## Background
We automate small turning shops and deliver about 60 installations a year. These shops have one CNC lathe to a bay and nobody free to feed it through a whole shift. We need a machine-tending drawer cell with a six-axis robot arm. It stores blanks, loads and unloads one lathe, and gives the operator a console and a guarded working space.

## Goals
- Carry 12 kg, tool included, with the load's centre up to 140 mm in front of the tool mounting face and 80 mm off its axis.
- Reach 1,250 mm from the arm's first axis to its wrist centre, with that load.
- Return to a position within 0.1 mm.
- Store at least 100 steel blanks, 50 mm across and 70 mm long, 1.1 kg each. A drawer must take 40 kg.
- Take out the finished part and load the next blank in one visit to the chuck.
- Let the operator restock, and take a sample part, without entering the arm's space.
- Cut drive power through two channels when the guard opens or a stop button is pressed. Restart only after a deliberate reset.

## Constraints
- Floor space 2.0 x 2.1 m, with the drawers in and the guard shut. The lathe closes the remaining side.
- At most 1,000 kg. A forklift moves the cell on forks up to 125 x 45 mm at 500 mm centres. The floor takes M12 anchors.
- Supply: three-phase 230 V, 1 kW on average, and air at 6 bar.
- Indoors at 5 to 40 °C, with chips and coolant mist.
- Parts and assembly below 50,000 euros a cell.

---

## What 12 kg at 1,250 mm asks of the joints
I number the axes J1 (turning at the foot) to J6 (tool flange). The shoulder, J2, sits 75 mm in front of J1, so the wrist must stand 1,175 mm from the shoulder. The lower arm is 640 mm. The elbow's 195 mm offset and the 700 mm forearm make 727 mm more. Stretched out, the wrist reaches 75 + 640 + 727 = 1,442 mm, so at the required reach the elbow is still bent.

The load's centre can lie 0.23 m from the wrist centre. From estimated link masses, J2 holds 9.81 × (12 × 1.40 + 38) ≈ 540 N m at 1,250 mm. J3 holds 9.81 × (12 × 0.96 + 12) ≈ 230 N m with the wrist centre level with it. J4 and J5 see 12 × 9.81 × 0.23 = 27 N m, and J6 sees 12 × 9.81 × 0.08 = 9.4 N m.

## Where the arm stands
One drawer holds 24 blanks in a 4 x 6 grid. Four drawers would hold 96, so I use five, for 120.

The drawers slide both ways: 700 mm out to the operator on one side, 620 mm out to the arm on the other. An arm on the floor beside them loses. With a drawer and its pull out, 176 mm remains before the guard. Even at the full 2.0 m there would be about 410 mm: room for a 340 mm foot, but not for an elbow swinging behind it. So the arm stands on the cabinet.

From there the lowest drawer is far down. A wedge under the foot leans the arm 10° toward the drawers, which brings the shoulder 450 × sin 10° = 78 mm closer. The price is a gravity load on J1 of about 9.81 × sin 10° × (12 × 1.48 + 42) ≈ 100 N m.

## Solid reducers at two joints, hollow gears at four
J2 and J3 carry the most and need no cable through their centre. They get bought cycloidal reducers with built-in main bearings, coaxial with their motors. These are rated 600 and 245 N m, with 1,500 and 612 N m to start and stop.

The harness or the tool lines pass along J1, J4 and J6. Hollow cycloidal units there would be simple but dear, and the cost aim speaks against them. A spur pair followed by a bought, lapped hypoid pair leaves the centre open and puts the motor to one side. J5 uses the same scheme so that its motor can lie in the forearm. J6 adds a bevel pair.

J1's motor gives 4.8 × 65 × 77/49 = 490 N m before losses, against a rating of 400. J4, J5 and J6 are rated 60, 32 and 20 N m. Singly, every axis keeps its motor below 5,000 rpm; the fastest is J6, at 120 × 40.5 = 4,860 rpm.

Crossed roller bearings carry J1, J4, J5 and J6, because one row takes thrust and tilting. At J1, 1,500 N m of tilting loads the rollers with about 2 × 1,500 / 0.148 = 20 kN. The hypoid is harder on them. At J1's peak of 1,100 N m its pinion, 42 mm off the axis, pushes with about 1,100 / 0.042 = 26 kN, 130 mm below the rollers. That counts as 26 × (1 + 2 × 0.13 / 0.148) ≈ 72 kN, against 76.8 kN static. The teeth also press the ring gear upward with about 9 kN, off its centre, which adds some 11 kN and passes the limit. The controller therefore caps J1 at 600 N m; even with J2 at its peak, the rollers then see about 45 + 20 = 65 kN. That is a static safety of only 76.8 / 65 ≈ 1.2, with the arm's weight still to add. Whether it is enough for shocks has to be settled with the bearing's maker; if not, J2 needs a cap too, or J1 a larger bearing. No cap reaches the motor's brake, which bites when the power is cut. At 8 N m it would load J1 with 8 × 65 × 77/49 ≈ 820 N m, so J1 has a brake of 5 N m. That gives about 510 N m, against 100 N m of gravity load. The price is a longer stop: on its brake alone, J1 takes about 8 / 5 = 1.6 times as long as with 8 N m.

## Castings for 60 arms a year
The turret, lower arm, elbow and forearm are A356 aluminium, sand cast and milled at their seats. Milling them from solid wastes most of the block, and die-casting tools can't be paid back over 60 a year. Sand casting asks for draft, cores with proper prints, and stock on milled faces. The base doesn't move, so it is cast iron, which is stiffer. A bath cast into it holds the J1 hypoid's grease above the dry room for motor and harness. Wrist bodies and gear cases are small and full of precise bores, so they are milled from 6061.

## One visit to the chuck
With a single gripper the arm would have to put the finished part down before it fetched a blank. Two three-jaw air grippers sit back to back on one bracket: one takes the part out, J6 turns, and the other loads. The closing side of each 64 mm cylinder gives 0.6 × π/4 × (64² − 40²) ≈ 1,180 N, or about 390 N a jaw before friction, on a blank that weighs 11 N.

The same bracket carries a steel hook that drops into a drawer's pull, so the drawers need no motors. A pad screwed under the hook presses the blank against the chuck's stop.

## A cabinet of tube and folded sheet
The frame is welded S235 box tube. Under the arm's wedge run cross rails of 120 x 60 x 6 mm. If one of them took the whole 1,500 N m, it would see 1,500,000 / 60,000 = 25 MPa, against 235 MPa at yield. Panels are 1.9 mm sheet, laser cut and folded, because press tools don't pay at this volume.

Each pair of drawer slides carries 100 kg, against 40 kg of parts and about 18 kg of tray and grid plate. A spring-loaded bolt holds each drawer shut or fully out to the arm. A ramp on the tray pushes the bolt back when the operator closes the drawer.

Fork tubes, 144 mm wide inside, stand at 500 mm centres; the floor pan's flange leaves 63 mm of height at their mouths. The plinth has to be unscrewed before the forks go in. Four outriggers take levelling feet and M12 anchors; I don't count on weight alone to hold the cell through an emergency stop.

## Guard and stop circuit
Walls with polycarbonate windows close two sides and the lathe a third. A guard of two hinged leaves on castors closes the rest and folds away for setting up. Its switch, which is fixed to the lathe on site, and both stop buttons act on a two-channel safety relay, which drops two contactors in series. Their mirror contacts lie in the reset loop, so a welded contactor bars the restart.

## Cables and hoses
A 22 mm harness rises through J1's 57 mm tube, loops out behind the turret, follows the lower arm in two clamps, each drawn shut by a cable tie, and enters the elbow by a connector. Tool air and signals continue through the hollow forearm and the 40 mm flange bore, with a loose coil for slack. They limit how far J5 and J6 may turn with a tool fitted.

## Building and servicing it
The frame is welded and coated first. Slides and drawers go in from the bottom up, then the deck. The base is built aside with its bearing and J1 drive, then bolted down with four M16 screws. Turret, lower arm, elbow with forearm, and wrist follow. Controller, console, walls and guard come last. The J1 and J4 gear cases come out as units with motor and pinion. The controller comes out through the console's front.

## Check against the brief
- **12 kg at 1,250 mm:** to be tested. Calculated loads stay within the ratings, but J2 (540 of 600 N m) and J3 (230 of 245) rest on estimated masses. J3's 6% is too little for an estimate: the masses beyond it have to be worked out from the model, and above 245 N m it needs a larger reducer. J1's main bearing is a weak spot: it can't take J1's full peak, so the controller caps J1 at 600 N m, and even then its reserve is thin.
- **Reach:** met, 1,442 mm. Stretched that far with 12 kg, J2 holds about 620 N m, above its rating, so the controller refuses any position where J2 would hold more than 600 N m, and the elbow stays bent.
- **Repeat within 0.1 mm:** to be tested, and in doubt. As drawn, J1's spur pair has 2 × 1.5 / 12 = 0.25 mm of play. That makes 0.25 / 58 / 65 × 1,250 ≈ 0.08 mm at the wrist, and the hypoid pair adds its own. Either both pairs must be made with less play, or J1 must always settle from the same side.
- **Storage:** met, 120 blanks. 40 kg a drawer is within the slides' rating.
- **One visit:** the two grippers provide for it; their clearance inside the lathe is to be tested.
- **Restocking and sampling:** missed for now. Both are done from outside, through drawers and a flap, but a drawer standing out to either side leaves its slot open on the loading side, in a cabinet only 750 mm deep. That needs a safety assessment. Before release, the loading side needs a light curtain, shown to halt the arm through both stop channels before a hand reaches it or a drawer that it is pushing home. The model lacks this curtain: its distance from the drawers follows from the time that the arm takes to stop, which has to be measured first. The price is that the arm waits during restocking, until someone resets it.
- **Stop and reset:** provided for in the circuit; to be validated.
- **Floor space:** met without the light curtain, 1,765 x 1,860 mm over outriggers, handles, buttons and interlock tongue. Whether the curtain fits too is open. Beyond the outriggers, which stand out 105 mm, 2,000 − 1,765 = 235 mm is left, so it can stand at most 340 mm in front of the drawers. A hand at 2 m/s crosses that in 0.17 s, and a drawer that the arm is pushing home has to stop within that time.
- **Mass and handling:** about 800 kg, estimated; to be weighed. Forks and anchors fit.
- **Supply:** 230 V and 6 bar met; the 1 kW average is to be measured.
- **Surroundings:** gear rooms are sealed, but I claim no ingress rating. The controller's fan grille and vents are open and need filters, which the model lacks. For 5 to 40 °C, the grease has to be chosen for the cold and the controller's cooling worked out for the heat, filters included. Mist resistance is to be tested.
- **Cost:** not costed, so the 50,000 euros stay open until parts and assembly are priced. Sand castings, folded sheet, hypoid pairs and drawers without motors serve it.

One more trade-off: J5's motion turns J6's gear train. Correcting for it at J5's full speed adds 75 × 13.5 ≈ 1,010 rpm to J6's motor, so the two can't always run at full speed together.

design.py (build123d, millimetres) builds the pieces and their assembly, and ends with product, the parts list, where each made piece names the folder of its shop programs. Its other words: bodies: what moves as one, the first standing still; joins: how the copies of a body hold; joints: a tree, each at 0 in the pose drawn; flexible: thin and springy; loops: pins that close a linkage; couples: gears, screws, belts and cables; cables: drawn only; order: each copy with the way it comes from, and how far; show: about six seconds of the product at work; stands: false if it is held, hung or bolted down; mounted: what a wall, door or bench holds; along: threaded on before the wire is fixed; prop: only held or worked on; in_place: wound, tied or threaded where it sits; carries: the load of its use; yearly: how many are made in a year; spec: the ratings, loads, sizes and flows of such a product; drives: what moves each axis; tools: tool points with their payload; unit: two parts of one bought reducer or screw; tolerances: datums, sizes and fits that matter, by piece. Part 1 of 7:

FILE: design.py
"""A drawer cell that tends a CNC lathe: a six-axis 12 kg arm with two grippers on a cabinet with five drawers, a console and a folding guard."""

import math
from bisect import bisect
from functools import cache
from itertools import accumulate
from types import SimpleNamespace as Sizes

from build123d import *


# Materials
STEEL, SHAFT_STEEL, ALLOY, IRON = "mild steel S235", "steel C45", "alloy steel 42CrMo4", "cast iron"
ALU, ALU_SHEET, CAST_ALU = "aluminium 6061-T6", "aluminium 5052-H32", "aluminium A356"

# Standard parts
PITCH = {3: 0.5, 4: 0.7, 5: 0.8, 6: 1, 8: 1.25, 10: 1.5, 12: 1.75, 16: 2, 22: 1.5}
CLEARANCE = {3: 3.4, 4: 4.5, 5: 5.5, 6: 6.6, 8: 9, 10: 11, 12: 13.5, 16: 18}
COUNTERBORE = {3: 6.5, 4: 8.2, 5: 9.5, 6: 11, 8: 14, 10: 17.5, 16: 28}
CAP_HEAD = {3: (5.5, 2.5), 4: (7, 3), 5: (8.5, 4), 6: (10, 5), 8: (13, 6), 10: (16, 8), 12: (18, 10), 16: (24, 14)}  # ISO 4762: head, key
BUTTON_HEAD = {3: (5.7, 1.65, 2), 4: (7.6, 2.2, 2.5), 5: (9.5, 2.75, 3), 6: (10.5, 3.3, 4)}  # ISO 7380: head, height, key
SUNK_HEAD = 2.24  # ISO 10642, in diameters
KEY = {6: (2, 1), 8: (2, 1), 10: (3, 1.4), 12: (4, 1.8), 16: (5, 2.3), 19: (6, 2.8)}  # DIN 6885: width, depth in the hub; keys are drawn low and as part of their shafts
CIRCLIP = {8: (0.8, 7.6), 10: (1, 9.6), 12: (1, 11.5), 16: (1, 15.2)}  # DIN 471: thickness, groove
BALL_BEARING = {"6800": (10, 19, 5), "6902": (15, 28, 7)}
ANGULAR_BEARING = {"708A": (8, 22, 7), "7001": (12, 28, 8), "7002": (15, 32, 9), "32004": (20, 42, 15), "32005": (25, 47, 15)}  # ball, and taper roller
NEEDLE_BEARING, NEEDLE_FIT = (17, 23, 12), 0.03  # HK1712, whose thin cup sits in P6
SHAFT_NUT = {"J1": (15, 1, 25, 8), "J4": (10, 0.75, 18, 4), "wrist": (6, 1, 10, 3)}  # ZM15, DIN 981 and ISO 4035: thread, pitch, across, height
O_RING, O_RING_SEAT = 1.5, (2, 1.15)  # the cord, and the recess that squeezes it by 23%: width, depth
GREASE_PLUG = Sizes(d=8, pitch=1, long=8, tapped=11, sunk=1)  # DIN 906
PANEL_HOLE, PANEL_THREAD = 22.3, 22  # IEC 60947-5-1
STUD_HOLE, STUD_L, CLIP_STUD_L, STANDOFF_HOLE = 5, 15, 10, 4.2  # self-clinching fasteners
CLINCH = {4: (5.4, 7.9, 2), 5: (6.4, 8.7, 2), 6: (8.7, 11, 4)}  # self-clinching nuts: hole, body, height
RIVET_NUT = Sizes(m=4, hole=6, head=9, proud=1, neck=5.5, long=10)
SPACER = {5: (5.3, 10), 6: (6.4, 12), "limiter": (6.4, 8), 8: (8.2, 11), 12: (13, 20)}  # bore, outside
PANE_WASHER, WALL_WASHER = (5.3, 20, 1.2), (6.4, 17, 3)  # a penny washer, and DIN 7349: bore, outside, thickness
GROMMET = (8, 12, 16)  # bore, hole, flange
SHEET, PLATE, PANE = 1.9, 3.04, 4
LEAD_IN, PLAY, DRAFT = 0.5, 0.04, 1
EDGE_BREAK = 0.3  # on the cut edges of sheet
SHAFT_FIT, HOUSING_FIT, SHRINK_FIT = 0.01, 0.01, 0.04  # small bearings sit on k5 and in N7

# P-clips for the looms
P_CLIP_D = 25  # diameter of the cable, pipe or hose that it holds
P_CLIP_W = 12  # width of the steel band
P_CLIP_T = 0.8  # thickness of the band
P_CLIP_LINER = 1.5  # thickness of the rubber under the band
P_CLIP_BEND = 1.5  # inner radius of the upper leg's bend
P_CLIP_HOLE = 5.3  # screw hole
P_CLIP_HX = 17.0  # from the bundle's axis to the screw
P_CLIP_END = 23.0  # from the bundle's axis to the legs' end
P_CLIP_RUN = 9.05  # straight rubber on the lower leg
P_CLIP_ARC = 303  # how far the rubber goes round the loop
P_CLIP_WIDE = 14.4  # width over the rubber

# Cable ties for the harness clamps
CABLE_TIE_BUNDLE = 28  # diameter of the clamp's groove, which it is drawn round
CABLE_TIE_W = 4.8  # strap width
CABLE_TIE_T = 1.3  # strap thickness
CABLE_TIE_HEAD_L = 8  # head length, along the strap
CABLE_TIE_HEAD_W = 7.9  # width over all, across the head or its screw eye
CABLE_TIE_HEAD_H = 5.6  # head height, outward from the bundle
CABLE_TIE_HOLE = 0  # screw hole in the eye, 0 without one
CABLE_TIE_EYE_T = 0  # thickness of the eye, 0 without one

LEAN, SHOULDER_X, SHOULDER_Z, LOWER_ARM, ELBOW_Z, FOREARM_X, FLANGE_X = 10, 75, 450, 640, 195, 700, 75
POSE = {"J1": 0, "J2": -35, "J3": 47, "J4": 0, "J5": -17, "J6": -9}
TRAVEL = {"J1": (-170, 170), "J2": (-85, 150), "J3": (-170, 95), "J4": (-190, 190), "J5": (-180, 180), "J6": (-450, 450)}  # of the bare arm; the controller's zones keep it off the cell and its tool, and the tool's tubes from winding up
FOOT_AT = (549, 870, 1143)

# Servo motors: frame, length of stator, brake and encoder, pilot, screw circle, screw, shaft, the gear's seat on it
MOTOR = {
    "J1": Sizes(frame=90, stator=140, brake=42, encoder=24, pilot=80, circle=100, screw=6, shaft=16, seat=(13.5, 27.5)),
    "J2": Sizes(frame=110, stator=95, brake=30, encoder=22, pilot=95, circle=130, screw=8, shaft=19, seat=(20, 40)),
    "J3": Sizes(frame=90, stator=95, brake=30, encoder=24, pilot=80, circle=100, screw=6, shaft=16, seat=(18, 36)),
    "J4": Sizes(frame=60, stator=80, brake=28, encoder=18, pilot=50, circle=70, screw=5, shaft=10, seat=(11.5, 21.5)),
    "wrist": Sizes(frame=40, stator=92, brake=28, encoder=16, pilot=30, circle=46, screw=4, shaft=8, seat=(15, 23)),
}
# Spur stage and hypoid pinion of J1 and J4, from the gear case's back face; grease ports: side, place, length
DRIVE = {
    "J1": Sizes(module=1.5, wheel=77, pinion=49, angle=-27, hypoid=65, wall=12, deep=38, boss=56, boss_d=60, front="32005", back="32004", head=(33, 28), reach=(70, 102), screw=8, cover=4.76,
                outline=[(-68, -90), (152, -90), (152, 68), (-68, 68)], corner=6, screws=[(-56, -77), (141, -77), (141, 55), (-56, 55)], dowels=[(-56, -58), (141, 34)],
                cover_screws=[(-30, -81), (30, -81), (143, -56), (143, 6), (112, 59), (46, 59), (-61, 35), (-61, -38)], ports=[("+x", 152, -38, 32), ("+y", 28, 68, 18)]),
    "J4": Sizes(module=1, wheel=89, pinion=45, angle=190, hypoid=30, wall=10, deep=34, boss=40, boss_d=44, front="7002", back="7001", head=(24, 20), reach=(52, 75), screw=6, cover=PLATE,
                outline=[(-108, -66), (56, -54), (66, 60), (-70, 60), (-108, 30)], corner=14, screws=[(-95, -54), (43, -42), (52, 46), (-76, 38)], dowels=[(-42, 42)],
                cover_screws=[(-99, -36), (-40, -52), (22, -49), (22, 51), (-58, 48), (-99, 18)], ports=[("-x", -108, -12, 20), ("+y", 0, 60, 15)]),
}
WRIST_DRIVE = Sizes(module=0.8, wheel=27, pinion=18, hypoid={"J5": 40, "J6": 9}, bevel=3, y={"J5": -85, "J6": -88}, z={"J5": 20.5, "J6": -20.5}, shaft=6, head=(13, 11), reach=(102, 118))
# Cycloidal reducers, from the case's mounting face toward the lower arm
REDUCER = {
    "J2": Sizes(ratio=121, rated=600, peak=1500, y=-50, d=183, flange=28, pilot=152, back=24, motor=42, face=45, output=146, spigot=70, circle=168, screw=8, count=12, out_circle=112, out_screw=10, out_count=12),
    "J3": Sizes(ratio=107, rated=245, peak=612, y=-54, d=133, flange=18, pilot=112, back=30, motor=46, face=30, output=108, spigot=44, circle=123, screw=5, count=12, out_circle=70, out_screw=8, out_count=9),
}
# Crossed roller bearings: bore, outside, width, rollers' circle, screw circles, screw, holes
ROLLER_BEARING = {
    "J1": Sizes(d=90, outside=210, width=25, rollers=148, inner=112, outer=187, screw=8, count=12),
    "J4": Sizes(d=55, outside=120, width=15, rollers=85, inner=65, outer=105, screw=5, count=8),
    "J5": Sizes(d=35, outside=95, width=15, rollers=66, inner=45, outer=83, screw=4, count=8),
    "J6": Sizes(d=50, outside=80, width=13, rollers=64, count=0),
}
SEAL = {"J1": (190, 215, 10), "J1 lower": (65, 80, 8), "J4": (80, 100, 10), "J4 rear": (50, 62, 5), "J5": (56, 70, 6), "J6": (65, 80, 8), "J6 rear": (50, 62, 5)}  # DIN 3760

# Base and J1
FOOT, FOOT_T, FOOT_HOLES, FOOT_R, FOOT_LAND = 340, 20, 300, 20, 42
BASE_BACK, BASE_FRONT, BASE_W, BASE_H, BASE_STEP, BASE_WALL = -172, 140, 220, 195, 36, 8
DRUM_R, BELT_R, BELT_Z, NECK_R, NECK_TOP, BACK_RIM = 120, 136, (158, 182, 212, 258), 118, 298, (34, 8)  # the drum swells to a belt above the ring gear
SIDE_RIB, SIDE_RIB_T, SIDE_RIB_OUT = [(-110, 184), (-94, 120), (-40, 76), (30, 50), (78, 52), (108, 80), (128, 150)], 10, 142
NECK_GUSSET, NECK_GUSSET_T, NECK_GUSSET_OUT = [(36, 260), (70, 250), (92, 224), (98, 192)], 12, 116
SIDE_BOSS, FOOT_GUSSET = Sizes(x=-58, z=215, wide=54, high=94, out=142), Sizes(x=118, t=10, high=64, out=162)
J1_PINION_AT, J1_RING, J1_BEARING_Z, J1_BORE = (-42, 127), Sizes(d=164, bore=110, face=144, back=172, circle=148), 262, 76
BATH = Sizes(under=132, floor=139, back=-116, seal=138, hole=72, tube=57, trough=(35, 87))  # the J1 hypoid runs in a grease bath over the motor
J1_STOP, J1_STOP_Z, J1_STOP_H, J1_BEARING_PLAY = (-137, 0), 274, 18, 0.15  # the dog meets the stop screw's head at 171 degrees
DIAMOND_PIN = Sizes(head=8, shank=6, deep=8, high={"J1": 10, "wrist": 20})
J1_WINDOW, PLUG_WINDOW = (-6, 90, 36, BATH.under), (-80, 80, 60, 165)
TABLE_TOP, TABLE_CIRCLE, TURRET_FLANGE = 316, 206, 18
TURRET_BACK, TURRET_R, TURRET_CHIN, TURRET_SKIN, STOP_PADS, J1_DOG = -32, 98, 306, 3, (-24, 76), (124, 148, 294, 12)  # the dog: from and to a radius, its lower end, half its width
HARNESS_HORN, HEEL_RIBS = [(-112, 330), (-116, 366, 10), (-98, 380, 8), (-84, 330)], [(112, 338, 34), (146, 372, 62)]  # on the heel: place and slope
HOOD_WALL, HOOD = 4.5, Sizes(straight=100, crown=52, taper=(3, 10, 6, 6), rounding=(36, 52, 52, 44))  # how far its back, front, floor and top draw in along the straight part, and then round the crown
DOG_TOP = 332  # the dog's root rises into a notch in the hood
TURRET_PARTING = REDUCER["J2"].y + REDUCER["J2"].motor + TURRET_SKIN

# Lower arm: along it, its front and back edge, its inner and outer side, fullness, parting
ARM_PARTING, ARM_WALL, ARM_FLOOR, ARM_END = 96, 7, 14, -98.5
ARM_ROWS = [(s, a, b, z0, z1, 3.2, ARM_PARTING) for s, a, b, z0, z1 in [
    (10, -72, 76, 72, 134), (80, -34, 104, 66, 142), (140, 8, 126, 62, 146), (200, 36, 148, 60, 148), (285, 54, 164, 59, 149),
    (392, 44, 155, 59, 148), (475, 22, 132, 59, 144), (545, -6, 102, 60, 137), (600, -30, 72, 66, 126), (645, -40, 44, 76, 112)]]
HUB = {"J2": Sizes(x=0, r=100, under=68, top=148, cap=136, pocket=187), "J3": Sizes(x=LOWER_ARM, r=70, under=84, top=126, cap=90, pocket=138)}
CAP_CROWN, CAP_RECESS = 5, 52
CLAMPS = [(222, 158, 14), (520, 117, -24)]  # along, across, angle
CLAMP_LUGS, CLAMP_SEAT, CLAMP_FOOT, CLAMP_HIGH, HARNESS_D = 48, 126, 10, 36, 22
CLAMP_GRIP, CLAMP_MOUTH, CLAMP_GROOVE = 0.4, 18, (CABLE_TIE_BUNDLE, 36, 9)  # the groove for the tie: its floor, the square cleared round it, its width

# Elbow and J4, from J3
ELBOW_FAR, ELBOW_R, ELBOW_WALL, BELL_BACK, BELL_FRONT, BELL_R, BELL_FLAT = 96, 73, 7, 135, 252, 96, 108
ELBOW_OUTLINE = [(-73, -73, 60), (72, -73, 50), (250, 62, 12), (250, 160, 4), (138, 160, 4), (124, 73, 6), (-73, 73, 52)]
BELL_PAD_END, BELL_PAD = 203, [(-74, 56), (74, 56), (40, BELL_FLAT - 1, 10), (0, BELL_FLAT), (-40, BELL_FLAT - 1, 10)]
J4_PINION_AT, J4_BEARING_X, J4_RING, J4_BORE = (190, 163), 240, Sizes(d=108, teeth=76, face=202.5, web=212), 48
J4_BATH = Sizes(back=163, r=57, wall=7, pilot=117, rim=4, circle=126, tube=44)  # the cup in the bell that holds the J4 hypoid's grease, and its cover
SEAL_RING_D, SEAL_RING_FRONT, HARNESS_INLET = 154, 277, (212, 72)

# Forearm and wrist, along J4
FOREARM_BACK, FOREARM_STEP, FOREARM_FRONT, FOREARM_WALL, MOTOR_PLATE_T = 280, 445, 560, 6, 12
FOREARM_ROWS = [(x, y0, y1, -z, z, 4.5, 0) for x, y0, y1, z in [(277, -88, 54, 55), (305, -108, 54, 55), (350, -115, 53, 54), (445, -114, 51, 52), (563, -110, 46, 49)]]
WRIST_SIDE, WRIST_INNER, WRIST_OUTER, WRIST_END, WRIST_HIGH, WRIST_ROOT = -24, -49, -102, 754, 53, (-108, 47)
WRIST_BOLTS, WRIST_GEAR_ROOM = [(-96, 38), (-96, -38), (-34, 34), (-34, -34)], 18
KEEPER_T, J5_COVER_T = 4.76, 4.76
KEEPER = Sizes(wide=27, end=12.5, hole=15, lug=12, lug_at=(-79, 36), screw=4)
WRIST_SHIM = (15, 21, 0.5)  # DIN 988, picked so that the keeper just closes the pair of bearings
WRIST_EARS, BOLT_POCKET_Z = (20, 12), 32.5  # under the outer and the inner bolts
J5_FLAT, J5_BEARING_Y, J5_RING_D, J5_WEB = 46, 56, 88, 7
HOUSING_D, HOUSING_BACK, HOUSING_PAD, J6_BEARING_X, J6_CAP_T, J6_BORE = 94, -36, 32, 42, 13, 40
J6_CAP_RELIEF = 0.3  # the cap's rim stands off the housing on its sealant, so that the screws clamp the bearing's outer ring
FLANGE_CIRCLE, FLANGE_PILOT = 56, 3  # hollow-wrist flange: eight M4 and a 4 mm dowel

# Tool
BRACKET_L, BRACKET_Z, BRACKET_HALF, BRACKET_WALL, GRIPPER_X, GRIPPER_SPLAY = 144, (-45, 60), 55, 15, 74, 15
NOSE = Sizes(bar=86, root=100, z=(-36, 48), wide=58, sill=-30, lintel=36, corner=8.5)  # the cross bar, and the windowed nose in front of it
GRIPPER_D, GRIPPER_H, GRIPPER_CIRCLE, JAW_TOP, JAW_W, JAW_STROKE = 116, 50, 84, 56, 20, 8
JAW_RESERVE, GRIPPER_PORTS, GRIPPER_WAY = 2, 12, 24  # the stroke that is left when the fingers meet the blank; the circle of the ports, and their hole
HOOK, PUSHER = Sizes(x=(66, 174), side=18, screws=(108, 120)), Sizes(x=(68, 118), high=24, screws=(78, 96))
FINGER = Sizes(tip=148, thick=14, heel=68, foot=22, knee=114, holes=(43, 55), seat=16)
BLANK_D, BLANK_L, BLANK_OUT = 50, 70, 170
TOOL_LINES = Sizes(y=8, start=310, r=22, wound=480, points=12)  # a loose coil in the forearm gives them slack for the wrist's travel

# Cabinet
WIDTH, FRONT, BACK, TOP, DECK, FLOOR, PLINTH = 750, -450, 1280, 1920, 1085, 120, 45
CONSOLE_CORNER, CORNER, RETURN, LIP, FOOT_FLANGE, PLINTH_END = 35, 30, 120, 30, 35, 160
DESK_FRONT, DESK_SLOPE, LEDGE, DESK_OPENING = 832, 35, 60, (644, 350)
FORK_TUBE, FORK_L, FORK_X, POST, RAIL = (160, 100, 8), 630, 125, (60, 60, 5), (60, 120, 6)
CONTROLLER_RAIL = (40, 40, 5)
POST_Y, CROSS_RAIL_Y, DECK_T, DECK_HOLE = (160, 1060), (160, 715, 1060), 9.53, (330, 914, 50, 90, 20)
END_TOP = 1045  # the end column stops below the deck
OUTRIGGER, OUTRIGGER_Y, OUTRIGGER_Z, LEVELLER_X = (150, 125, 25.4), (-144, 1060), 14, 115
ANCHOR_Y = 42  # for the site's M12 floor anchors, without which an emergency stop could lift the cell
RISER, RISER_T, RISER_RIB = 346, 25.4, 12.7
HATCH, HATCH_LAP, GAP, WELD_STUD = (-152, 104, 315, 953), 22, 1, (5, 12, 6.5, 1)  # a flush cover's gap all round; ISO 13918 PT: thread, length, flange, its height
SURROUND, SURROUND_Z, SURROUND_WINDOW, SURROUND_WINDOW_Z = (630, 490), 377, (433, 296), 396
CONTROLLER_OPENING = (510, 422)  # with the surround off, the door opens and the controller comes out
FASCIA, FASCIA_UP, DOOR_DEEP, DOOR_HINGES, DOOR_HINGE = (680, 390), 253, 20, 230, (13, 60)
SCREEN, SCREEN_AT, SCREEN_BODY, DISPLAY = (380, 290, 6), (-28, 10), (350, 260, 45), (304, 228)
DESK_CONTROLS = {"stop": (-260, 69), "reset": (-260, -49), "main": (250, 36), "lock": (298, -20)}
CONTROLLER, CONTROLLER_Z, CONTROLLER_FRONT, CONTROLLER_DOOR = (470, 280, 400), 360, -444, (444, 400)
DOOR_CONTROLS = {"mode": (-19, 124), "start": (32, 124), "stop": (83, 124), "breaker": (154, 110), "port": (-40, -88), "lock": (189, -5)}
FAN_AT, FAN, FAN_HOLES, VENT_Z = (-136, 34), 120, 105, (148, -92)
BOARD, BOARD_AT, BOARD_HOLES, STANDOFF = (120, 80, 1.6), (130, -125), (110, 70), 10
FUSE_PEG = (-46, -2.75)
TOWER_AT, TOWER_D, TOWER_Z = (52, 56), 70, (80, 132, 148, 202, 218, 270, 296)
WINDOW_Z, WINDOW_H, WINDOW_WAVE, WINDOW_LAP = 1589, 514, 11, 30
WINDOWS = {"Front": Sizes(middle=394, wide=514, border=(20, 37), studs=3), "Rear": Sizes(middle=640, wide=1020, border=(26, 43), studs=5)}
FLAP_Y, FLAP_Z, FLAP, FLAP_HINGE = 340, 1142, (200, 135), Sizes(long=180, leaf=20, t=1.5, knuckle=7, pin=4)  # the sample flap's middle and lower edge, and its size
CHUTE_W, CHUTE_R, CHUTE_ARC, CHUTE_FLOOR, CHUTE_CHEEK, CHUTE_RISE, FLAP_OPENS = 176, 126, 48, 150, 30, 4, 85
# Electrical and air units: size, and place on the mounting plate or on the controller's back wall
PLATE_UNITS = {"Circuit breaker": ((54, 80, 70), (-250, 280)), "Power supply": ((60, 125, 110), (-130, 280)), "Safety relay": ((45, 100, 110), (0, 280)), "IO module": ((150, 100, 70), (170, 280)),
               "Terminal block": ((160, 50, 45), (-220, 80)), "Valve manifold": ((110, 120, 60), (220, 40)), "Air service unit": ((55, 170, 70), (220, -200))}
CONTROLLER_UNITS = {"Servo amplifier": ((290, 210, 130), (-65, 65)), "Processor module": ((90, 190, 140), (155, 75)), "Contactor 1": ((45, 80, 85), (-180, -130)), "Contactor 2": ((45, 80, 85), (-120, -130))}

# Drawers
TRAY, TRAY_X, TRAY_Y, TRAY_Z, TRAY_PITCH, TRAYS = (740, 800, 50), 370, 610, 798, 120, 5
TRAY_FRONT, LOCK_WALL, SENSOR_FLAG = 114, 84, 36  # heights of the wall on the loading side and of the one that the lock enters; width of the tab that the sensor sees
SLIDE, SLIDE_TRAVEL, GRID_T, NESTS, NEST_PITCH = (740, 44, 20), (-700, 620), 4.76, (4, 6), (140, 124)  # the drawers go out to the operator, and to the arm
GRID, GRID_X = (580, 780), 70  # the nests lie toward the arm, so that its gripper clears the cabinet at the innermost row
FILLED_TRAYS, FREE_NEST, SENSOR = 3, 1, (52, 26, 18)
PULL = Sizes(wide=60, above=16, below=9, deep=46, eye=(36, 30))
LOCK = Sizes(long=56, side=30, lugs=46, bolt=10, reach=28, stroke=10, z=68, hole=12)  # holds a drawer shut, or fully out for the arm
LOCK_RAMP = Sizes(long=32, angle=20, relief=4)  # the lock wall's end is bent in, and presses the bolt back as the operator shuts the drawer

# Guard
GUARD_TUBE, GUARD_WINDOW, GUARD_WAVE, GUARD_RAILS, GUARD_PANE = (40, 20, 2), (970, 1800), 14, (140, 890, 1900), (920, 1860)
LEAVES = {"Leaf": Sizes(wide=826, margins=(54, 80), studs=3), "Door": Sizes(wide=1173, margins=(65, 73), studs=4)}
GUARD_HINGE, HINGE_Z, HINGE_FLAG, HINGE_SCREWS = (14, 66), (247, 1795), (42, 5), 18
CASTOR_H, CASTOR_D, CASTOR_TRAIL, CASTOR_TURN, LEG_D = 70, 50, 22, 220, 32
HANDLE, HANDLE_Z, INTERLOCK_Z, CATCH_Z, FITTING_SCREWS = (160, 50, 12), 1020, 1370, 800, 44


# ---------------------------------------------------------------- frames and hole patterns


def ring_of(d, count, start=0):
    return [(d / 2 * math.cos(a), d / 2 * math.sin(a)) for a in (math.radians(start + 360 * k / count) for k in range(count))]


def grid_of(dx, dy, nx=2, ny=2, x=0, y=0):
    return [(x + dx * (i - (nx - 1) / 2), y + dy * (j - (ny - 1) / 2)) for i in range(nx) for j in range(ny)]


def spots(frame, points):
    """Places on a frame's XY plane; a screw that stands there points along -z."""
    return [frame * Pos(*p) for p in points]


def within(frame, places):
    return [frame.inverse() * at for at in places]


def facing(way, *origin):
    """A frame whose z is that axis; its x and y are the other two, in the order x, y, z where the hand allows."""
    plane = {"+z": Plane.XY, "-z": Plane.YX, "+x": Plane.YZ, "-x": Plane.ZY, "+y": Plane.ZX, "-y": Plane.XZ}[way]
    return Pos(*origin) * plane.location


def centres(drive):
    return drive.module * (drive.wheel + drive.pinion) / 2


def motor_at(drive):
    return centres(drive) * math.cos(math.radians(drive.angle)), centres(drive) * math.sin(math.radians(drive.angle))


def motor_holes(size):
    return ring_of(MOTOR[size].circle, 2 if size == "wrist" else 4, 45)


HERE, FLIP = Location(), Rot(180, 0, 0)
BASE = Pos(*FOOT_AT) * Rot(0, LEAN, 0)
TURRET = BASE * Rot(0, 0, POSE["J1"])
LOWER = TURRET * Pos(SHOULDER_X, 0, SHOULDER_Z) * Rot(0, POSE["J2"], 0)
ELBOW = LOWER * Pos(0, 0, LOWER_ARM) * Rot(0, POSE["J3"], 0)
FOREARM = ELBOW * Pos(0, 0, ELBOW_Z) * Rot(POSE["J4"], 0, 0)
WRIST = FOREARM * Pos(FOREARM_X, 0, 0) * Rot(0, POSE["J5"], 0)
FLANGE = WRIST * Pos(FLANGE_X, 0, 0) * Rot(POSE["J6"], 0, 0)
ARM = LOWER * Plane((0, 0, 0), (0, 0, 1), (0, -1, 0)).location  # x along the lower arm, z out of its outer side
ALONG, OUTWARD = facing("+x", 0, 0, 0), facing("-y", 0, 0, 0)  # z along a roll axis; z toward the lower arm's side

# Seats on the castings, each in its casting's coordinates
CASE_SEAT = {"J1": facing("+x", BASE_FRONT, *J1_PINION_AT), "J4": facing("+y", J4_PINION_AT[0], ELBOW_FAR, J4_PINION_AT[1])}
REDUCER_SEAT = {"J2": facing("-y", SHOULDER_X, REDUCER["J2"].y, SHOULDER_Z), "J3": facing("-y", 0, REDUCER["J3"].y, 0)}
J4_AXIS, J5_AXIS = facing("+x", 0, 0, ELBOW_Z), facing("-y", FOREARM_X, 0, 0)
PLUG_SEAT = facing("-x", BASE_BACK, 0, 112)
PLUG_SCREWS, PLUG_AT, BATTERY_AT = grid_of(126, 190), (0, 44), (0, -42)
CONNECTOR, CONNECTOR_SCREWS, BATTERY_SCREWS = (70, 44), grid_of(84, 32), grid_of(84, 0, 2, 1)
TURRET_SCREWS = [ring_of(TABLE_CIRCLE, 1, a)[0] for a in (30, 60, 90, 120, 145, 170, 215, 240, 270, 300)]  # none under the J2 wall
TURRET_DOWEL = [(-80, 0)]
HOOD_SCREWS = [(-94, 62), (-94, -96), (80, -94)]
BELL_SCREWS, SEAL_RING_SCREWS, J6_CAP_SCREWS = ring_of(172, 6), ring_of(138, 6), ring_of(87, 8, 22.5)
BATH_SCREWS = ring_of(J4_BATH.circle, 4, 50)
WRIST_PLATE_X = FOREARM_FRONT + MOTOR_PLATE_T
WRIST_MOTORS = {j: (WRIST_DRIVE.y[j] + centres(WRIST_DRIVE), WRIST_DRIVE.z[j]) for j in ("J5", "J6")}
WRIST_SHAFTS = {j: (WRIST_DRIVE.y[j], WRIST_DRIVE.z[j]) for j in ("J5", "J6")}
WRIST_DOWELS, WRIST_PINS, KEEPER_SCREWS = [(-34, 16), (-34, -16)], (6, DIAMOND_PIN.head), [(-92, 0), (-80, 0), *grid_of(0, 2 * KEEPER.lug_at[1], 1, 2, KEEPER.lug_at[0])]
GREASE_PORTS = {  # an inlet and a vent for each gear room, but a single port for the elbow's: mouth, length
    **{j: [(facing(way, x, y, (d.wall + d.deep) / 2), long) for way, x, y, long in d.ports] for j, d in DRIVE.items()},
    "J2": [(facing("-x", TURRET_BACK, REDUCER["J2"].y + 33, SHOULDER_Z), 62), (facing("+z", SHOULDER_X, REDUCER["J2"].y + 33, SHOULDER_Z + 95), 50)],
    "base": [(facing("+y", 30, BELT_R, BATH.floor + 10), 34), (facing("+y", SIDE_BOSS.x, SIDE_BOSS.out, SIDE_BOSS.z), 16)],
    "elbow": [(J4_AXIS * Rot(0, 0, 45) * facing("+x", 89, 0, 231), 47)],
    "J3": [(facing(way, x, REDUCER["J3"].y + 38, z), 35) for way, x, z in (("-x", -ELBOW_R, 0), ("+z", 0, ELBOW_R))],
    "wrist": [(facing("+y", 620, WRIST_INNER, z), WRIST_INNER - y - 6) for y, z in WRIST_SHAFTS.values()],
}
J5_COVER_SCREWS = [(-42, 42), (-42, -42), (39, 39), (39, -39)]
CLAMP_SEATS = [Pos(x, y, CLAMP_SEAT) * Rot(0, 0, a) for x, y, a in CLAMPS]
CLAMP_SCREWS, CLAMP_EYE = grid_of(CLAMP_LUGS, 0, 2, 1), facing("+x", 0, 0, CLAMP_HIGH)
GRIPPER_SEATS = [Pos(GRIPPER_X, s * BRACKET_HALF, 0) * Rot(0, 0, -s * GRIPPER_SPLAY) * Plane((0, 0, 0), (0, 0, -s), (0, s, 0)).location * Rot(0, 0, 60 - 30 * s) for s in (-1, 1)]
GRIPPER_SCREWS, FLANGE_SCREWS, FLANGE_DOWEL = ring_of(GRIPPER_CIRCLE, 3, 60), ring_of(FLANGE_CIRCLE, 8, 22.5), ring_of(FLANGE_CIRCLE, 1, 90)
HOOK_SEAT, HOOK_SCREWS = Pos(0, 0, NOSE.z[0]), [(x, 0) for x in HOOK.screws]
PUSHER_SEAT, PUSHER_SCREWS, FINGER_SCREWS = HOOK_SEAT * Pos(0, 0, -HOOK.side) * FLIP, [(x, 0) for x in PUSHER.screws], [(x, 0) for x in FINGER.holes]

# The cabinet's frames and screw patterns
MIDDLE, RAIL_Z = WIDTH / 2, DECK - DECK_T - RAIL[1] / 2
POST_X, POST_Z = (SHEET + POST[0] / 2, WIDTH - SHEET - POST[0] / 2), FLOOR + POST[1]
END_PANEL_Y, DECK_END, END_SCREW_Z = POST_Y[1] - POST[1] / 2, POST_Y[1] + POST[1] / 2, (260, 600, 920)
DESK = Pos(MIDDLE, FRONT, DESK_FRONT) * Rot(DESK_SLOPE, 0, 0)
FASCIA_AT = DESK * Pos(0, FASCIA_UP, DOOR_DEEP)
CONSOLE_FACE, RIGHT_SIDE = facing("-y", MIDDLE, FRONT, SURROUND_Z), facing("+x", WIDTH, 0, 0)
DOOR_AT = facing("-y", MIDDLE, CONTROLLER_FRONT, CONTROLLER_Z)
CASE_AT = Pos(MIDDLE, CONTROLLER_FRONT + DOOR_DEEP + CONTROLLER[1] / 2, CONTROLLER_Z)
CASE_BACK = facing("-y", 0, CONTROLLER[1] / 2 - SHEET, 0)
MOUNTING_PLATE = facing("-y", MIDDLE, POST_Y[0] - POST[1] / 2 - SHEET, 570)
WINDOW_AT = {"Front": facing("+y", WINDOWS["Front"].middle, SHEET, WINDOW_Z) * Rot(0, 0, -90), "Rear": facing("+x", SHEET, WINDOWS["Rear"].middle, WINDOW_Z)}  # z points into the cell
TRAY_AT = [Pos(TRAY_X, TRAY_Y, TRAY_Z - k * TRAY_PITCH) for k in range(TRAYS)]
FLAP_AT = Pos(0, FLAP_Y, FLAP_Z)
FLAP_AXIS, FLAP_HANDLE = FLAP_AT * facing("-y", -FLAP_HINGE.knuckle / 2, 0, -GAP / 2), FLAP_AT * facing("-x", 0, 0, FLAP[1] - 18)
SLIDE_SEATS = [Plane((MIDDLE - TRAY_X, -s * (TRAY[1] / 2 + SLIDE[2]), TRAY[2] / 2), (1, 0, 0), (0, s, 0)).location for s in (1, -1)]
SENSOR_SEAT = facing("-y", POST_X[1] - TRAY_X, END_PANEL_Y - TRAY_Y, TRAY[2] + 22)
LOCK_SEAT = facing("-x", POST_X[1] - POST[0] / 2 - TRAY_X, POST_Y[0] - TRAY_Y, LOCK.z)
LOCK_BOLT, LOCK_SCREWS = LOCK_SEAT * facing("+y", 0, LOCK.long / 2, LOCK.side / 2), grid_of(LOCK.lugs, 0, 2, 1)
PULL_SEAT, TRAY_HANDLE = facing("+x", TRAY[0] / 2, 0, TRAY[2] - PULL.above - 2), facing("-x", -TRAY[0] / 2, 0, TRAY_FRONT / 2)
HINGE_AT = [(WIDTH + GUARD_HINGE[0] / 2, RETURN + HINGE_FLAG[1] / 2)]
HINGE_AT.append((HINGE_AT[0][0] + GUARD_HINGE[0] + LEAVES["Leaf"].wide, HINGE_AT[0][1] - GUARD_HINGE[0] / 2 + SHEET + GUARD_TUBE[1] + HINGE_FLAG[1] / 2))
LEAF_AT = {leaf: facing(way, *at, 0) * Pos(GUARD_HINGE[0] / 2, 0, GUARD_HINGE[0] / 2) for leaf, way, at in zip(LEAVES, ("-y", "+x"), HINGE_AT)}  # x along it, y up, z outward
FLAG_SCREWS = grid_of(0, HINGE_SCREWS, 1, 2, x=-(GUARD_HINGE[0] + GUARD_TUBE[0]) / 2)
HINGE_SEATS = [[at for z in HINGE_Z for at in spots(facing("-y", x, y - HINGE_FLAG[1] / 2, z), FLAG_SCREWS)] for x, y in HINGE_AT]
PLINTH_SCREWS = {
    "Front": [facing("-y", x, FRONT, FLOOR - 18) for x in (245, 505)] + [facing(way, x, y, FLOOR - 18) for way, x in (("-x", 0), ("+x", WIDTH)) for y in (-257, -215)],
    "End": [facing("+y", x, BACK, FLOOR - 18) for x in (245, 505)] + [facing(way, x, 1150, FLOOR - 18) for way, x in (("-x", 0), ("+x", WIDTH))],
}
RAIL_SCREW_Y, CROSS_RAIL_SCREW_X = (240, 440, 545, 650, 1070), (150, 330)
DECK_SCREWS = [(x, y) for x in POST_X for y in RAIL_SCREW_Y] + [(x, y) for x in CROSS_RAIL_SCREW_X for y in CROSS_RAIL_Y]
WALL_SCREWS = {"Front": [(x, 22) for x in (100, 390, 680)], "Rear": [(22, y) for y in (90, 500, 860, 1200)]}
CONSOLE_SCREWS, CASE_SCREWS, MOUNTING_SCREWS = grid_of(WIDTH - 44, 400, x=MIDDLE, y=-140), grid_of(380, 100, y=-60), grid_of(POST_X[1] - POST_X[0], 500, y=60)
HATCH_STUDS = grid_of(HATCH[1] - HATCH[0] - HATCH_LAP, HATCH[3] - HATCH[2] - 160, x=(HATCH[0] + HATCH[1]) / 2, y=(HATCH[2] + HATCH[3]) / 2)  # their nuts are reached through the open fascia
SURROUND_STUDS = grid_of(280, 0, 3, 1, y=220) + grid_of(560, 0, 2, 1, y=-60)  # their nuts are reached through the open fascia
SCREEN_SCREWS, TOWER_SCREWS = grid_of(SCREEN[0] - 14, 200), ring_of(40, 3, 90)
GLANDS, PLATE_OPENING, DECK_GLAND = grid_of(44, 44, x=-20, y=-135), (-40, 363, 160, 24), (TOWER_AT[0] + 10, TOWER_AT[1] + 10)
LATHE_SOCKET = facing("+y", MIDDLE, BACK, 935)  # for the guard's interlock switch, which sits on the lathe, and for the lathe's signals
CONTROLLER_BACK = CASE_AT * CASE_BACK


def behind(frame, x, y, angle=0):
    """A place on the inside of a sheet whose outside is the frame's plane."""
    return frame * Pos(x, y, -SHEET) * Rot(0, 0, angle) * Rot(0, 180, 0)


# Flush studs and the sheets that carry them: earth, clips for the looms that cross a hinge, and the fascia's stay
STUDS = {
    "Earth": [("Mounting plate", MOUNTING_PLATE * Pos(-160, -10)), ("Floor pan", Pos(330, 20, FLOOR)), ("Console", facing("+x", SHEET, -40, 560)), ("Controller case", behind(CONTROLLER_BACK, -150, -55)),
              ("Controller case", CONTROLLER_BACK * Pos(-75, -165)), ("Controller door", behind(DOOR_AT, -60, -178, 60)), ("Fascia", behind(FASCIA_AT, -215, 10, 180))],
    "Loom": [("Controller door", behind(DOOR_AT, -150, -167, -90)), ("Fascia", behind(FASCIA_AT, 215, 114, -90)), ("Fascia", behind(FASCIA_AT, -255, 114, -90)), ("Fascia", behind(FASCIA_AT, -275, -120))],
    "Stay": [("Desk", behind(DESK, -100, FASCIA_UP - 186, 90)), ("Fascia", behind(FASCIA_AT, -100, -160, 90))],
}


def studs_in(sheet):
    return [at for studs in STUDS.values() for on, at in studs if on == sheet]


INLETS = grid_of(240, 0, 2, 1, MIDDLE, 40)  # mains and air come in from below
SLIDE_SCREWS = [(x - MIDDLE + dx, 0) for x in POST_X for dx in (-12, 12)]
TRAY_SCREWS, GRID_SCREWS, PULL_SCREWS, SENSOR_SCREWS = grid_of(280, 0, 3, 1, TRAY_X - MIDDLE), grid_of(GRID[0] - 40, GRID[1] - 40, x=GRID_X), grid_of(36, 0, 2, 1), grid_of(36, 0, 2, 1)
HANDLE_SCREWS, NEST_PLACES = grid_of(0, HANDLE[0], 1, 2), grid_of(*NEST_PITCH, *NESTS, GRID_X)
GRID_STUDS = grid_of(*(2 * pitch for pitch in NEST_PITCH), x=GRID_X)  # between the nests they tie the tray's floor to the grid plate, and lie flush below it


def window_studs(wall):
    w = WINDOWS[wall]
    wide, high = w.wide + WINDOW_LAP, WINDOW_H + WINDOW_LAP
    return grid_of(wide / (w.studs - 1), high, w.studs, 2) + grid_of(wide, 0, 2, 1)


def pane_studs(leaf):
    g = LEAVES[leaf]
    return grid_of((g.wide - 160) / (g.studs - 1), GUARD_PANE[1] - GUARD_PANE[0] - 36, g.studs, 2, g.wide / 2, sum(GUARD_PANE) / 2)


def unit_screws(size, at=(0, 0)):
    return grid_of(0, size[1] + 18, 1, 2, *at)


def unit_lugs(units):
    return [p for unit in units.values() for p in unit_screws(*unit)]


# ---------------------------------------------------------------- features that many pieces share

UP, DOWN = (Align.CENTER, Align.CENTER, Align.MIN), (Align.CENTER, Align.CENTER, Align.MAX)


def block(x0, x1, y0, y1, z0, z1, mode=Mode.ADD):
    with Locations(((x0 + x1) / 2, (y0 + y1) / 2, (z0 + z1) / 2)):
        Box(abs(x1 - x0), abs(y1 - y0), abs(z1 - z0), mode=mode)


def boss(places, d, z0, z1, mode=Mode.ADD):
    with Locations(*[at * Pos(0, 0, (z0 + z1) / 2) for at in places]):
        Cylinder(d / 2, abs(z1 - z0), mode=mode)


def bore(places, d, z0, z1):
    boss(places, d, z0, z1, Mode.SUBTRACT)


def seat(places, d, depth):
    """A bore below each place, with a lead-in at its mouth."""
    bore(places, d, -depth, 0)
    with Locations(*[at * Pos(0, 0, -LEAD_IN) for at in places]):
        Cone(d / 2, d / 2 + LEAD_IN, LEAD_IN, align=UP, mode=Mode.SUBTRACT)


def sunk(places, m, depth):
    """Holes for countersunk screws."""
    bore(places, CLEARANCE[m], -depth, 0)
    with Locations(*places):
        Cone(m / 2, SUNK_HEAD * m / 2, (SUNK_HEAD - 1) * m / 2, align=DOWN, mode=Mode.SUBTRACT)


def outline(points, radius=0):
    """A sketch through corners (x, y) or (x, y, radius)."""
    with BuildSketch(mode=Mode.PRIVATE) as sketch:
        with BuildLine():
            Polyline(*[p[:2] for p in points], close=True)
        make_face()
        for p in points:
            if r := (p[2] if len(p) > 2 else radius):
                fillet(sketch.vertices().sort_by_distance((*p[:2], 0))[0], r)
    return sketch.sketch


def rectangle(x0, x1, y0, y1, radius=0):
    return outline([(x0, y0), (x1, y0), (x1, y1), (x0, y1)], radius)


def panel(wide, high, radius=0, x=0, y=0):
    return rectangle(x - wide / 2, x + wide / 2, y - high / 2, y + high / 2, radius)


def mirrored(half):
    """The outline through the points of its +x half."""
    return outline(half + [(-x, *rest) for x, *rest in half[::-1] if x])


def prism(sketch, z0, z1, frame=HERE, mode=Mode.ADD, taper=0):
    """Extrudes a sketch on a frame from z0 to z1, narrowing by the taper on its way."""
    way = Plane(frame).z_dir * math.copysign(1, z1 - z0)
    faces = [f if f.normal_at().dot(way) > 0 else -f for f in (frame * Pos(0, 0, z0) * sketch).faces()]
    extrude(faces, abs(z1 - z0), taper=taper, mode=mode)


def turn(points, frame=HERE, mode=Mode.ADD):
    """Revolves a profile of (radius, z) or (radius, z, corner radius) about a frame's z."""
    revolve((frame * Plane.XZ.location * outline(points)).faces(), Axis(frame), mode=mode)


def lead_in(part, *rims):
    """Chamfers the circular edges at (diameter, z)."""
    circles = part.edges().filter_by(GeomType.CIRCLE)
    chamfer([e for e in circles if any(abs(2 * e.radius - d) < 0.01 and (e.arc_center - Vector(0, 0, z)).length < 0.01 for d, z in rims)], LEAD_IN)


def deburred(sheet, t=SHEET, shortest=100):
    """Breaks the long cut edges of a sheet piece, which a hand may meet."""
    narrow = [f for f in sheet.faces() if 2 * f.area < 1.01 * t * sum(e.length for e in f.edges())]
    cut = [f for f in narrow if f.geom_type != GeomType.CYLINDER or all(e.length < 1.01 * t for e in f.edges().filter_by(GeomType.LINE))]
    return chamfer([e for f in cut for e in f.edges() if e.length > shortest], EDGE_BREAK)


def folded(points, t):
    """The section of a sheet whose outside follows the points, turning left, with an inside bend radius of one thickness."""
    points = [Vector(p) for p in points]
    left = [Vector(a.Y - b.Y, b.X - a.X).normalized() for a, b in zip(points, points[1:])]
    inside = [points[0] + left[0] * t, *(p + (m + n) * (t / (1 + m.dot(n))) for p, m, n in zip(points[1:], left, left[1:])), points[-1] + left[-1] * t]
    with BuildSketch(mode=Mode.PRIVATE) as sketch:
        with BuildLine():
            FilletPolyline(*points, radius=2 * t)
            FilletPolyline(*inside, radius=t)
            Line(points[0], inside[0])
            Line(points[-1], inside[-1])
        make_face()
    return sketch.sketch


def flange(a, b, outward, toward, length, t=SHEET):
    """Folds a flange along the outside corner a-b of a sheet that runs outward to two thicknesses before it."""
    across = Plane(a, outward, Vector(outward).cross(Vector(toward)))
    prism(folded([(-3 * t, 0), (0, 0), (0, length)], t), 0, (Vector(b) - Vector(a)).dot(across.z_dir), across.location)


def foot_flange(a, b, inward):
    """Folds the lower edge a-b of an upright sheet inward, with a relief at each end."""
    a, b = Vector(a), Vector(b)
    prism(panel((b - a).length + 2 * SHEET, 4 * SHEET), 0, SHEET, Plane((a + b) / 2, b - a, inward).location, Mode.SUBTRACT)
    flange(a, b, (0, 0, -1), inward, FOOT_FLANGE)


def pan(wide, high, deep, t=SHEET, corner=0):
    """A sheet whose outside lies on z = 0, with four sides folded to z = deep; its corners may be cut off."""
    x, y, way = wide / 2 - 2 * t, high / 2 - 2 * t, math.copysign(1, deep)
    prism(outline(cut_corners(-x, x, -y, y, corner, corner)), 0, way * t)
    for s in (-1, 1):
        flange((s * wide / 2, corner + t - y, 0), (s * wide / 2, y - t - corner, 0), (s, 0, 0), (0, 0, way), abs(deep), t)
        flange((corner + t - x, s * high / 2, 0), (x - t - corner, s * high / 2, 0), (0, s, 0), (0, 0, way), abs(deep), t)


def cut_corners(x0, x1, y0, y1, near, far):
    """The corners of a rectangle, counter-clockwise from its left side, with chamfers on its near and its far side."""
    return list(dict.fromkeys([(x0, y0 + near), (x0 + near, y0), (x1 - near, y0), (x1, y0 + near), (x1, y1 - far), (x1 - far, y1), (x0 + far, y1), (x0, y1 - far)]))


def tube(section, length):
    """Box tube along z from 0."""
    wide, high, wall = section
    prism(panel(wide, high, 1.5 * wall), 0, length)
    prism(panel(wide - 2 * wall, high - 2 * wall, wall / 2), 0, length, mode=Mode.SUBTRACT)


def wavy(x0, x1, y0, y1, wave):
    """A window whose top and bottom edge each swing up and down once."""
    xs = [x0 + (x1 - x0) * k / 4 for k in range(5)]
    with BuildSketch(mode=Mode.PRIVATE) as sketch:
        with BuildLine():
            for y in (y0, y1):
                ThreePointArc((xs[0], y), (xs[1], y + wave), (xs[2], y))
                ThreePointArc((xs[2], y), (xs[3], y - wave), (xs[4], y))
            for x in (x0, x1):
                Line((x, y0), (x, y1))
        make_face()
    return sketch.sketch


def teeth(module, count):
    """Involute spur teeth of 20 degrees, one of them on +x, with a backlash of a twelfth of the module."""
    pitch, pressure = module * count / 2, math.radians(20)
    base, root, tip = pitch * math.cos(pressure), pitch - 1.25 * module, pitch + module
    involute = lambda a: math.tan(a) - a
    half = lambda r: (math.pi / 2 - 1 / 12) / count + involute(pressure) - involute(math.acos(min(base / r, 1)))
    at = lambda r, k, side: (r * math.cos(a := 2 * math.pi * k / count + side * half(r)), r * math.sin(a))
    start, edges = max(base, root), []
    for k in range(count):
        edges += [Edge.make_three_point_arc(*(at(r, k, side) for r in (start, (start + tip) / 2, tip))) for side in (-1, 1)]
        edges += [Edge.make_line(at(tip, k, -1), at(tip, k, 1)), Edge.make_line(at(root, k, 1), at(root, k + 1, -1))]
        if start > root:
            edges += [Edge.make_line(at(root, k, side), at(start, k, side)) for side in (-1, 1)]
    return Face(Wire(edges))


def keyed_end(d, z0, z1, clip=True):
    """A shaft's end from z0 to z1, with its key on +x, and past it the circlip's groove."""
    way, (width, depth) = math.copysign(1, z1 - z0), KEY[d]
    boss([HERE], d, z0, z1)
    block(0, d / 2 + 0.55 * depth, -width / 2, width / 2, z0 + way, z1 - way)
    if clip:
        thick, groove = CIRCLIP[d]
        boss([HERE], groove, z1, z1 + way * (thick + 0.1))
        boss([HERE], d, z1 + way * (thick + 0.1), z1 + way * (thick + 1.3))


def clamped_end(size, d, z0, z1):
    """A keyed end for a wheel from z0 to z1, and the thread of the nut that draws wheel, spacer and bearing together."""
    way, (m, _, _, high) = math.copysign(1, z1 - z0), SHAFT_NUT[size]
    keyed_end(d, z0 - way / 2, z1 - way / 2, clip=False)
    boss([HERE], m, z1 - way / 2, z1 + way * (high + 1))


def keyed_bore(d, z0, z1):
    width, depth = KEY[d]
    bore([HERE], d, z0, z1)
    block(0, d / 2 + depth, -width / 2, width / 2, z0, z1, Mode.SUBTRACT)


def section(x, y0, y1, z0, z1, n, mid, slope):
    """The outline across X at x: y0 to y1 wide at height mid, z0 to z1 high. n: 2 an ellipse, 6 nearly square. Both halves lean in from mid by slope, the draft."""
    y, half, edges = (y0 + y1) / 2, (y1 - y0) / 2, []
    for high in (z1 - mid, z0 - mid):
        lean = slope * abs(high)
        turns = [k * math.pi / 400 for k in range(401)]
        rise = [abs(math.sin(t)) ** (2 / n) if 0 < k < 400 else 0 for k, t in enumerate(turns)]
        fine = [Vector(x, y + (half - lean * r) * math.copysign(abs(math.cos(t)) ** (2 / n), math.cos(t)), mid + high * r) for t, r in zip(turns, rise)]
        run = [0, *accumulate((b - a).length for a, b in zip(fine, fine[1:]))]
        marks = [(bisect(run, s := run[-1] * k / 12) - 1, s) for k in range(1, 12)]
        points = [fine[0], *(fine[i] + (fine[i + 1] - fine[i]) * ((s - run[i]) / (run[i + 1] - run[i])) for i, s in marks), fine[-1]]
        ways = [Vector(0, -lean, way * high).normalized() * (run[-1] / 12) for way in (1, -1)]
        edges.append(Edge.make_spline(points, ways, parameters=list(range(13)), scale=False))
    return Wire(edges)


def even(rows, count=16):
    """Rows at even steps, on curves that pass through the given ones and never overshoot them."""
    steps = [b[0] - a[0] for a, b in zip(rows, rows[1:])]
    rates = [[(v - u) / h for u, v in zip(a, b)] for a, b, h in zip(rows, rows[1:], steps)]
    slopes = [rates[0], *([2 * p * q / (p + q) if p * q > 0 else 0 for p, q in zip(a, b)] for a, b in zip(rates, rates[1:])), rates[-1]]
    out = []
    for i in range(count):
        s, k = i * sum(steps) / (count - 1), 0
        while k < len(steps) - 1 and s > steps[k]:
            s, k = s - steps[k], k + 1
        t, h = s / steps[k], steps[k]
        out.append([(1 + 2 * t) * (1 - t) ** 2 * a + t * (1 - t) ** 2 * h * p + t * t * (3 - 2 * t) * b + t * t * (t - 1) * h * q for a, b, p, q in zip(rows[k], rows[k + 1], slopes[k], slopes[k + 1])])
    return out


def body(rows, wall=0.0):
    """A smooth solid along X through rows (x, y0, y1, z0, z1, n, mid); with a wall, the room inside it."""
    near = [(rows[max(k - 1, 0)], rows[min(k + 1, len(rows) - 1)]) for k in range(len(rows))]
    rows = [(r[0], *(r[i] + wall * math.hypot(1, (b[i] - a[i]) / (b[0] - a[0])) * (1 if i % 2 else -1) for i in range(1, 5)), *r[5:]) for r, (a, b) in zip(rows, near)]
    return Solid.make_loft([section(*r, math.tan(math.radians(2 * DRAFT))) for r in even(rows)])


# ---------------------------------------------------------------- standard parts


def socket(across, z0, z1):
    prism(outline(ring_of(across / math.cos(math.pi / 6), 6)), z0, z1, mode=Mode.SUBTRACT)


def shank(m, length):
    tip = min(0.12 * m, 0.6)
    return [(m / 2, tip - length), (m / 2 - tip, -length), (0, -length)]


@cache
def make_cap_screw(m, length):
    head, key = CAP_HEAD[m]
    with BuildPart() as screw:
        turn([(0, m), (0.45 * head, m), (head / 2, 0.9 * m), (head / 2, 0), (m / 2, 0), *shank(m, length)])
        socket(key, 0.45 * m, m)
    return screw.part


@cache
def make_button_screw(m, length):
    head, high, key = BUTTON_HEAD[m]
    with BuildPart() as screw:
        turn([(0, high), (0.2 * head, high), (0.45 * head, 0.4 * high), (head / 2, 0.15 * high), (head / 2, 0), (m / 2, 0), *shank(m, length)])
        socket(key, 0.35 * high, high)
    return screw.part


@cache
def make_sunk_screw(m, length):
    with BuildPart() as screw:
        turn([(0, 0), (SUNK_HEAD * m / 2, 0), (m / 2, (1 - SUNK_HEAD) * m / 2), *shank(m, length)])
        socket(0.62 * m, -0.44 * m, 0)
    return screw.part


@cache
def make_set_screw(m, length):
    with BuildPart() as screw:
        turn([(0, 0), (m / 2, 0), *shank(m, length)])
        socket(m / 2, -0.39 * length, 0)
    return screw.part


@cache
def make_sleeve(d, outside, z0, z1):
    """A dowel, insert or spacer."""
    with BuildPart() as sleeve:
        boss([HERE], outside, z0, z1)
        if d:
            bore([HERE], d, z0, z1)
    return sleeve.part


@cache
def make_clinch_stud(long=STUD_L):
    with BuildPart() as stud:
        turn([(0, 0), (STUD_HOLE / 2, 0), (STUD_HOLE / 2, long - 0.6), (STUD_HOLE / 2 - 0.6, long), (0, long)])
    return stud.part

@cache
def make_clinch_nut(m):
    hole, across, high = CLINCH[m]
    with BuildPart() as nut:
        turn([(m / 2, -0.9), (hole / 2, -0.9), (hole / 2, 0), (across / 2, 0), (across / 2, high), (m / 2, high)])
    return nut.part


@cache
def make_rivet_nut():
    """Drawn without the collar that it folds behind the wall"""
    n = RIVET_NUT
    with BuildPart() as nut:
        turn([(n.m / 2, -n.long), (n.hole / 2, -n.long), (n.hole / 2, 0), (n.head / 2, 0), (n.head / 2, n.proud), (n.m / 2, n.proud)])
        bore([HERE], n.m + 0.7, -n.neck, n.proud)
    return nut.part


@cache
def make_diamond_pin(size):
    """A locating pin that stands on its shoulder and is relieved along x, the line to its round partner."""
    p, d = DIAMOND_PIN, DIAMOND_PIN.head
    with BuildPart() as pin:
        boss([HERE], d, 0, p.high[size])
        boss([HERE], p.shank + 0.012, -p.deep, 0)  # n6
        for s in (-1, 1):
            prism(outline([(0, 0.62 * d), (s * 0.4 * d, 0), (0, -0.62 * d), (s * d, -0.62 * d), (s * d, 0.62 * d)]), 0, p.high[size], mode=Mode.SUBTRACT)
    return pin.part


@cache
def make_grease_plug():
    """Its thread tapers 1:16 and seals with sealant; drawn parallel"""
    return make_set_screw(GREASE_PLUG.d, GREASE_PLUG.long)


def grease_ports(room):
    for mouth, long in GREASE_PORTS[room]:
        bore([mouth], GREASE_PLUG.d, -GREASE_PLUG.tapped, 2)
        bore([mouth], GREASE_PLUG.d - GREASE_PLUG.pitch, -long, 0)


def o_ring_recess(size):
    return MOTOR[size].pilot + 2 * O_RING_SEAT[0]


@cache
def make_o_ring(size):
    """Lies round a motor's pilot, in the recess under its flange; drawn round, as it is before the flange squeezes it."""
    with BuildPart() as ring:
        Torus((MOTOR[size].pilot + O_RING) / 2, O_RING / 2)
    return ring.part


def motor_seat(places, size):
    """The pilot's bore and the O-ring's recess; z points to the motor."""
    bore(places, o_ring_recess(size), -O_RING_SEAT[1], 0)
    bore(places, MOTOR[size].pilot + PLAY, -3.5, 0)


def make_p_clip_band():
    r, b = P_CLIP_D / 2 + P_CLIP_LINER + P_CLIP_T / 2, P_CLIP_BEND + P_CLIP_T / 2  # to the middle of the band: the loop, the upper leg's bend
    zl, zu = r + P_CLIP_T / 2, 1.5 * P_CLIP_T + 0.2
    fall = math.asin((zl - zu - b) / (r + b))
    xb = (r + b) * math.cos(fall)
    deg = math.degrees(fall)
    with BuildPart() as band:
        with BuildLine(Plane.XZ) as path:
            Line((P_CLIP_END, P_CLIP_T / 2), (0, P_CLIP_T / 2))
            CenterArc((0, zl), r, -90, -270 - deg)
            CenterArc((xb, zu + b), b, 180 - deg, 90 + deg)
            Line((xb, zu), (P_CLIP_END, zu))
        with BuildSketch(Plane(origin=(P_CLIP_END, 0, P_CLIP_T / 2), x_dir=(0, 1, 0), z_dir=(-1, 0, 0))):
            Rectangle(P_CLIP_W, P_CLIP_T)
        sweep(path=path.line)
        with Locations((P_CLIP_HX, 0)):
            Cylinder(P_CLIP_HOLE / 2, 10, mode=Mode.SUBTRACT)
        fillet(band.edges().filter_by(Axis.Z).group_by(Axis.X)[-1], 0.4 * P_CLIP_W)  # the legs' rounded ends
    return band.part
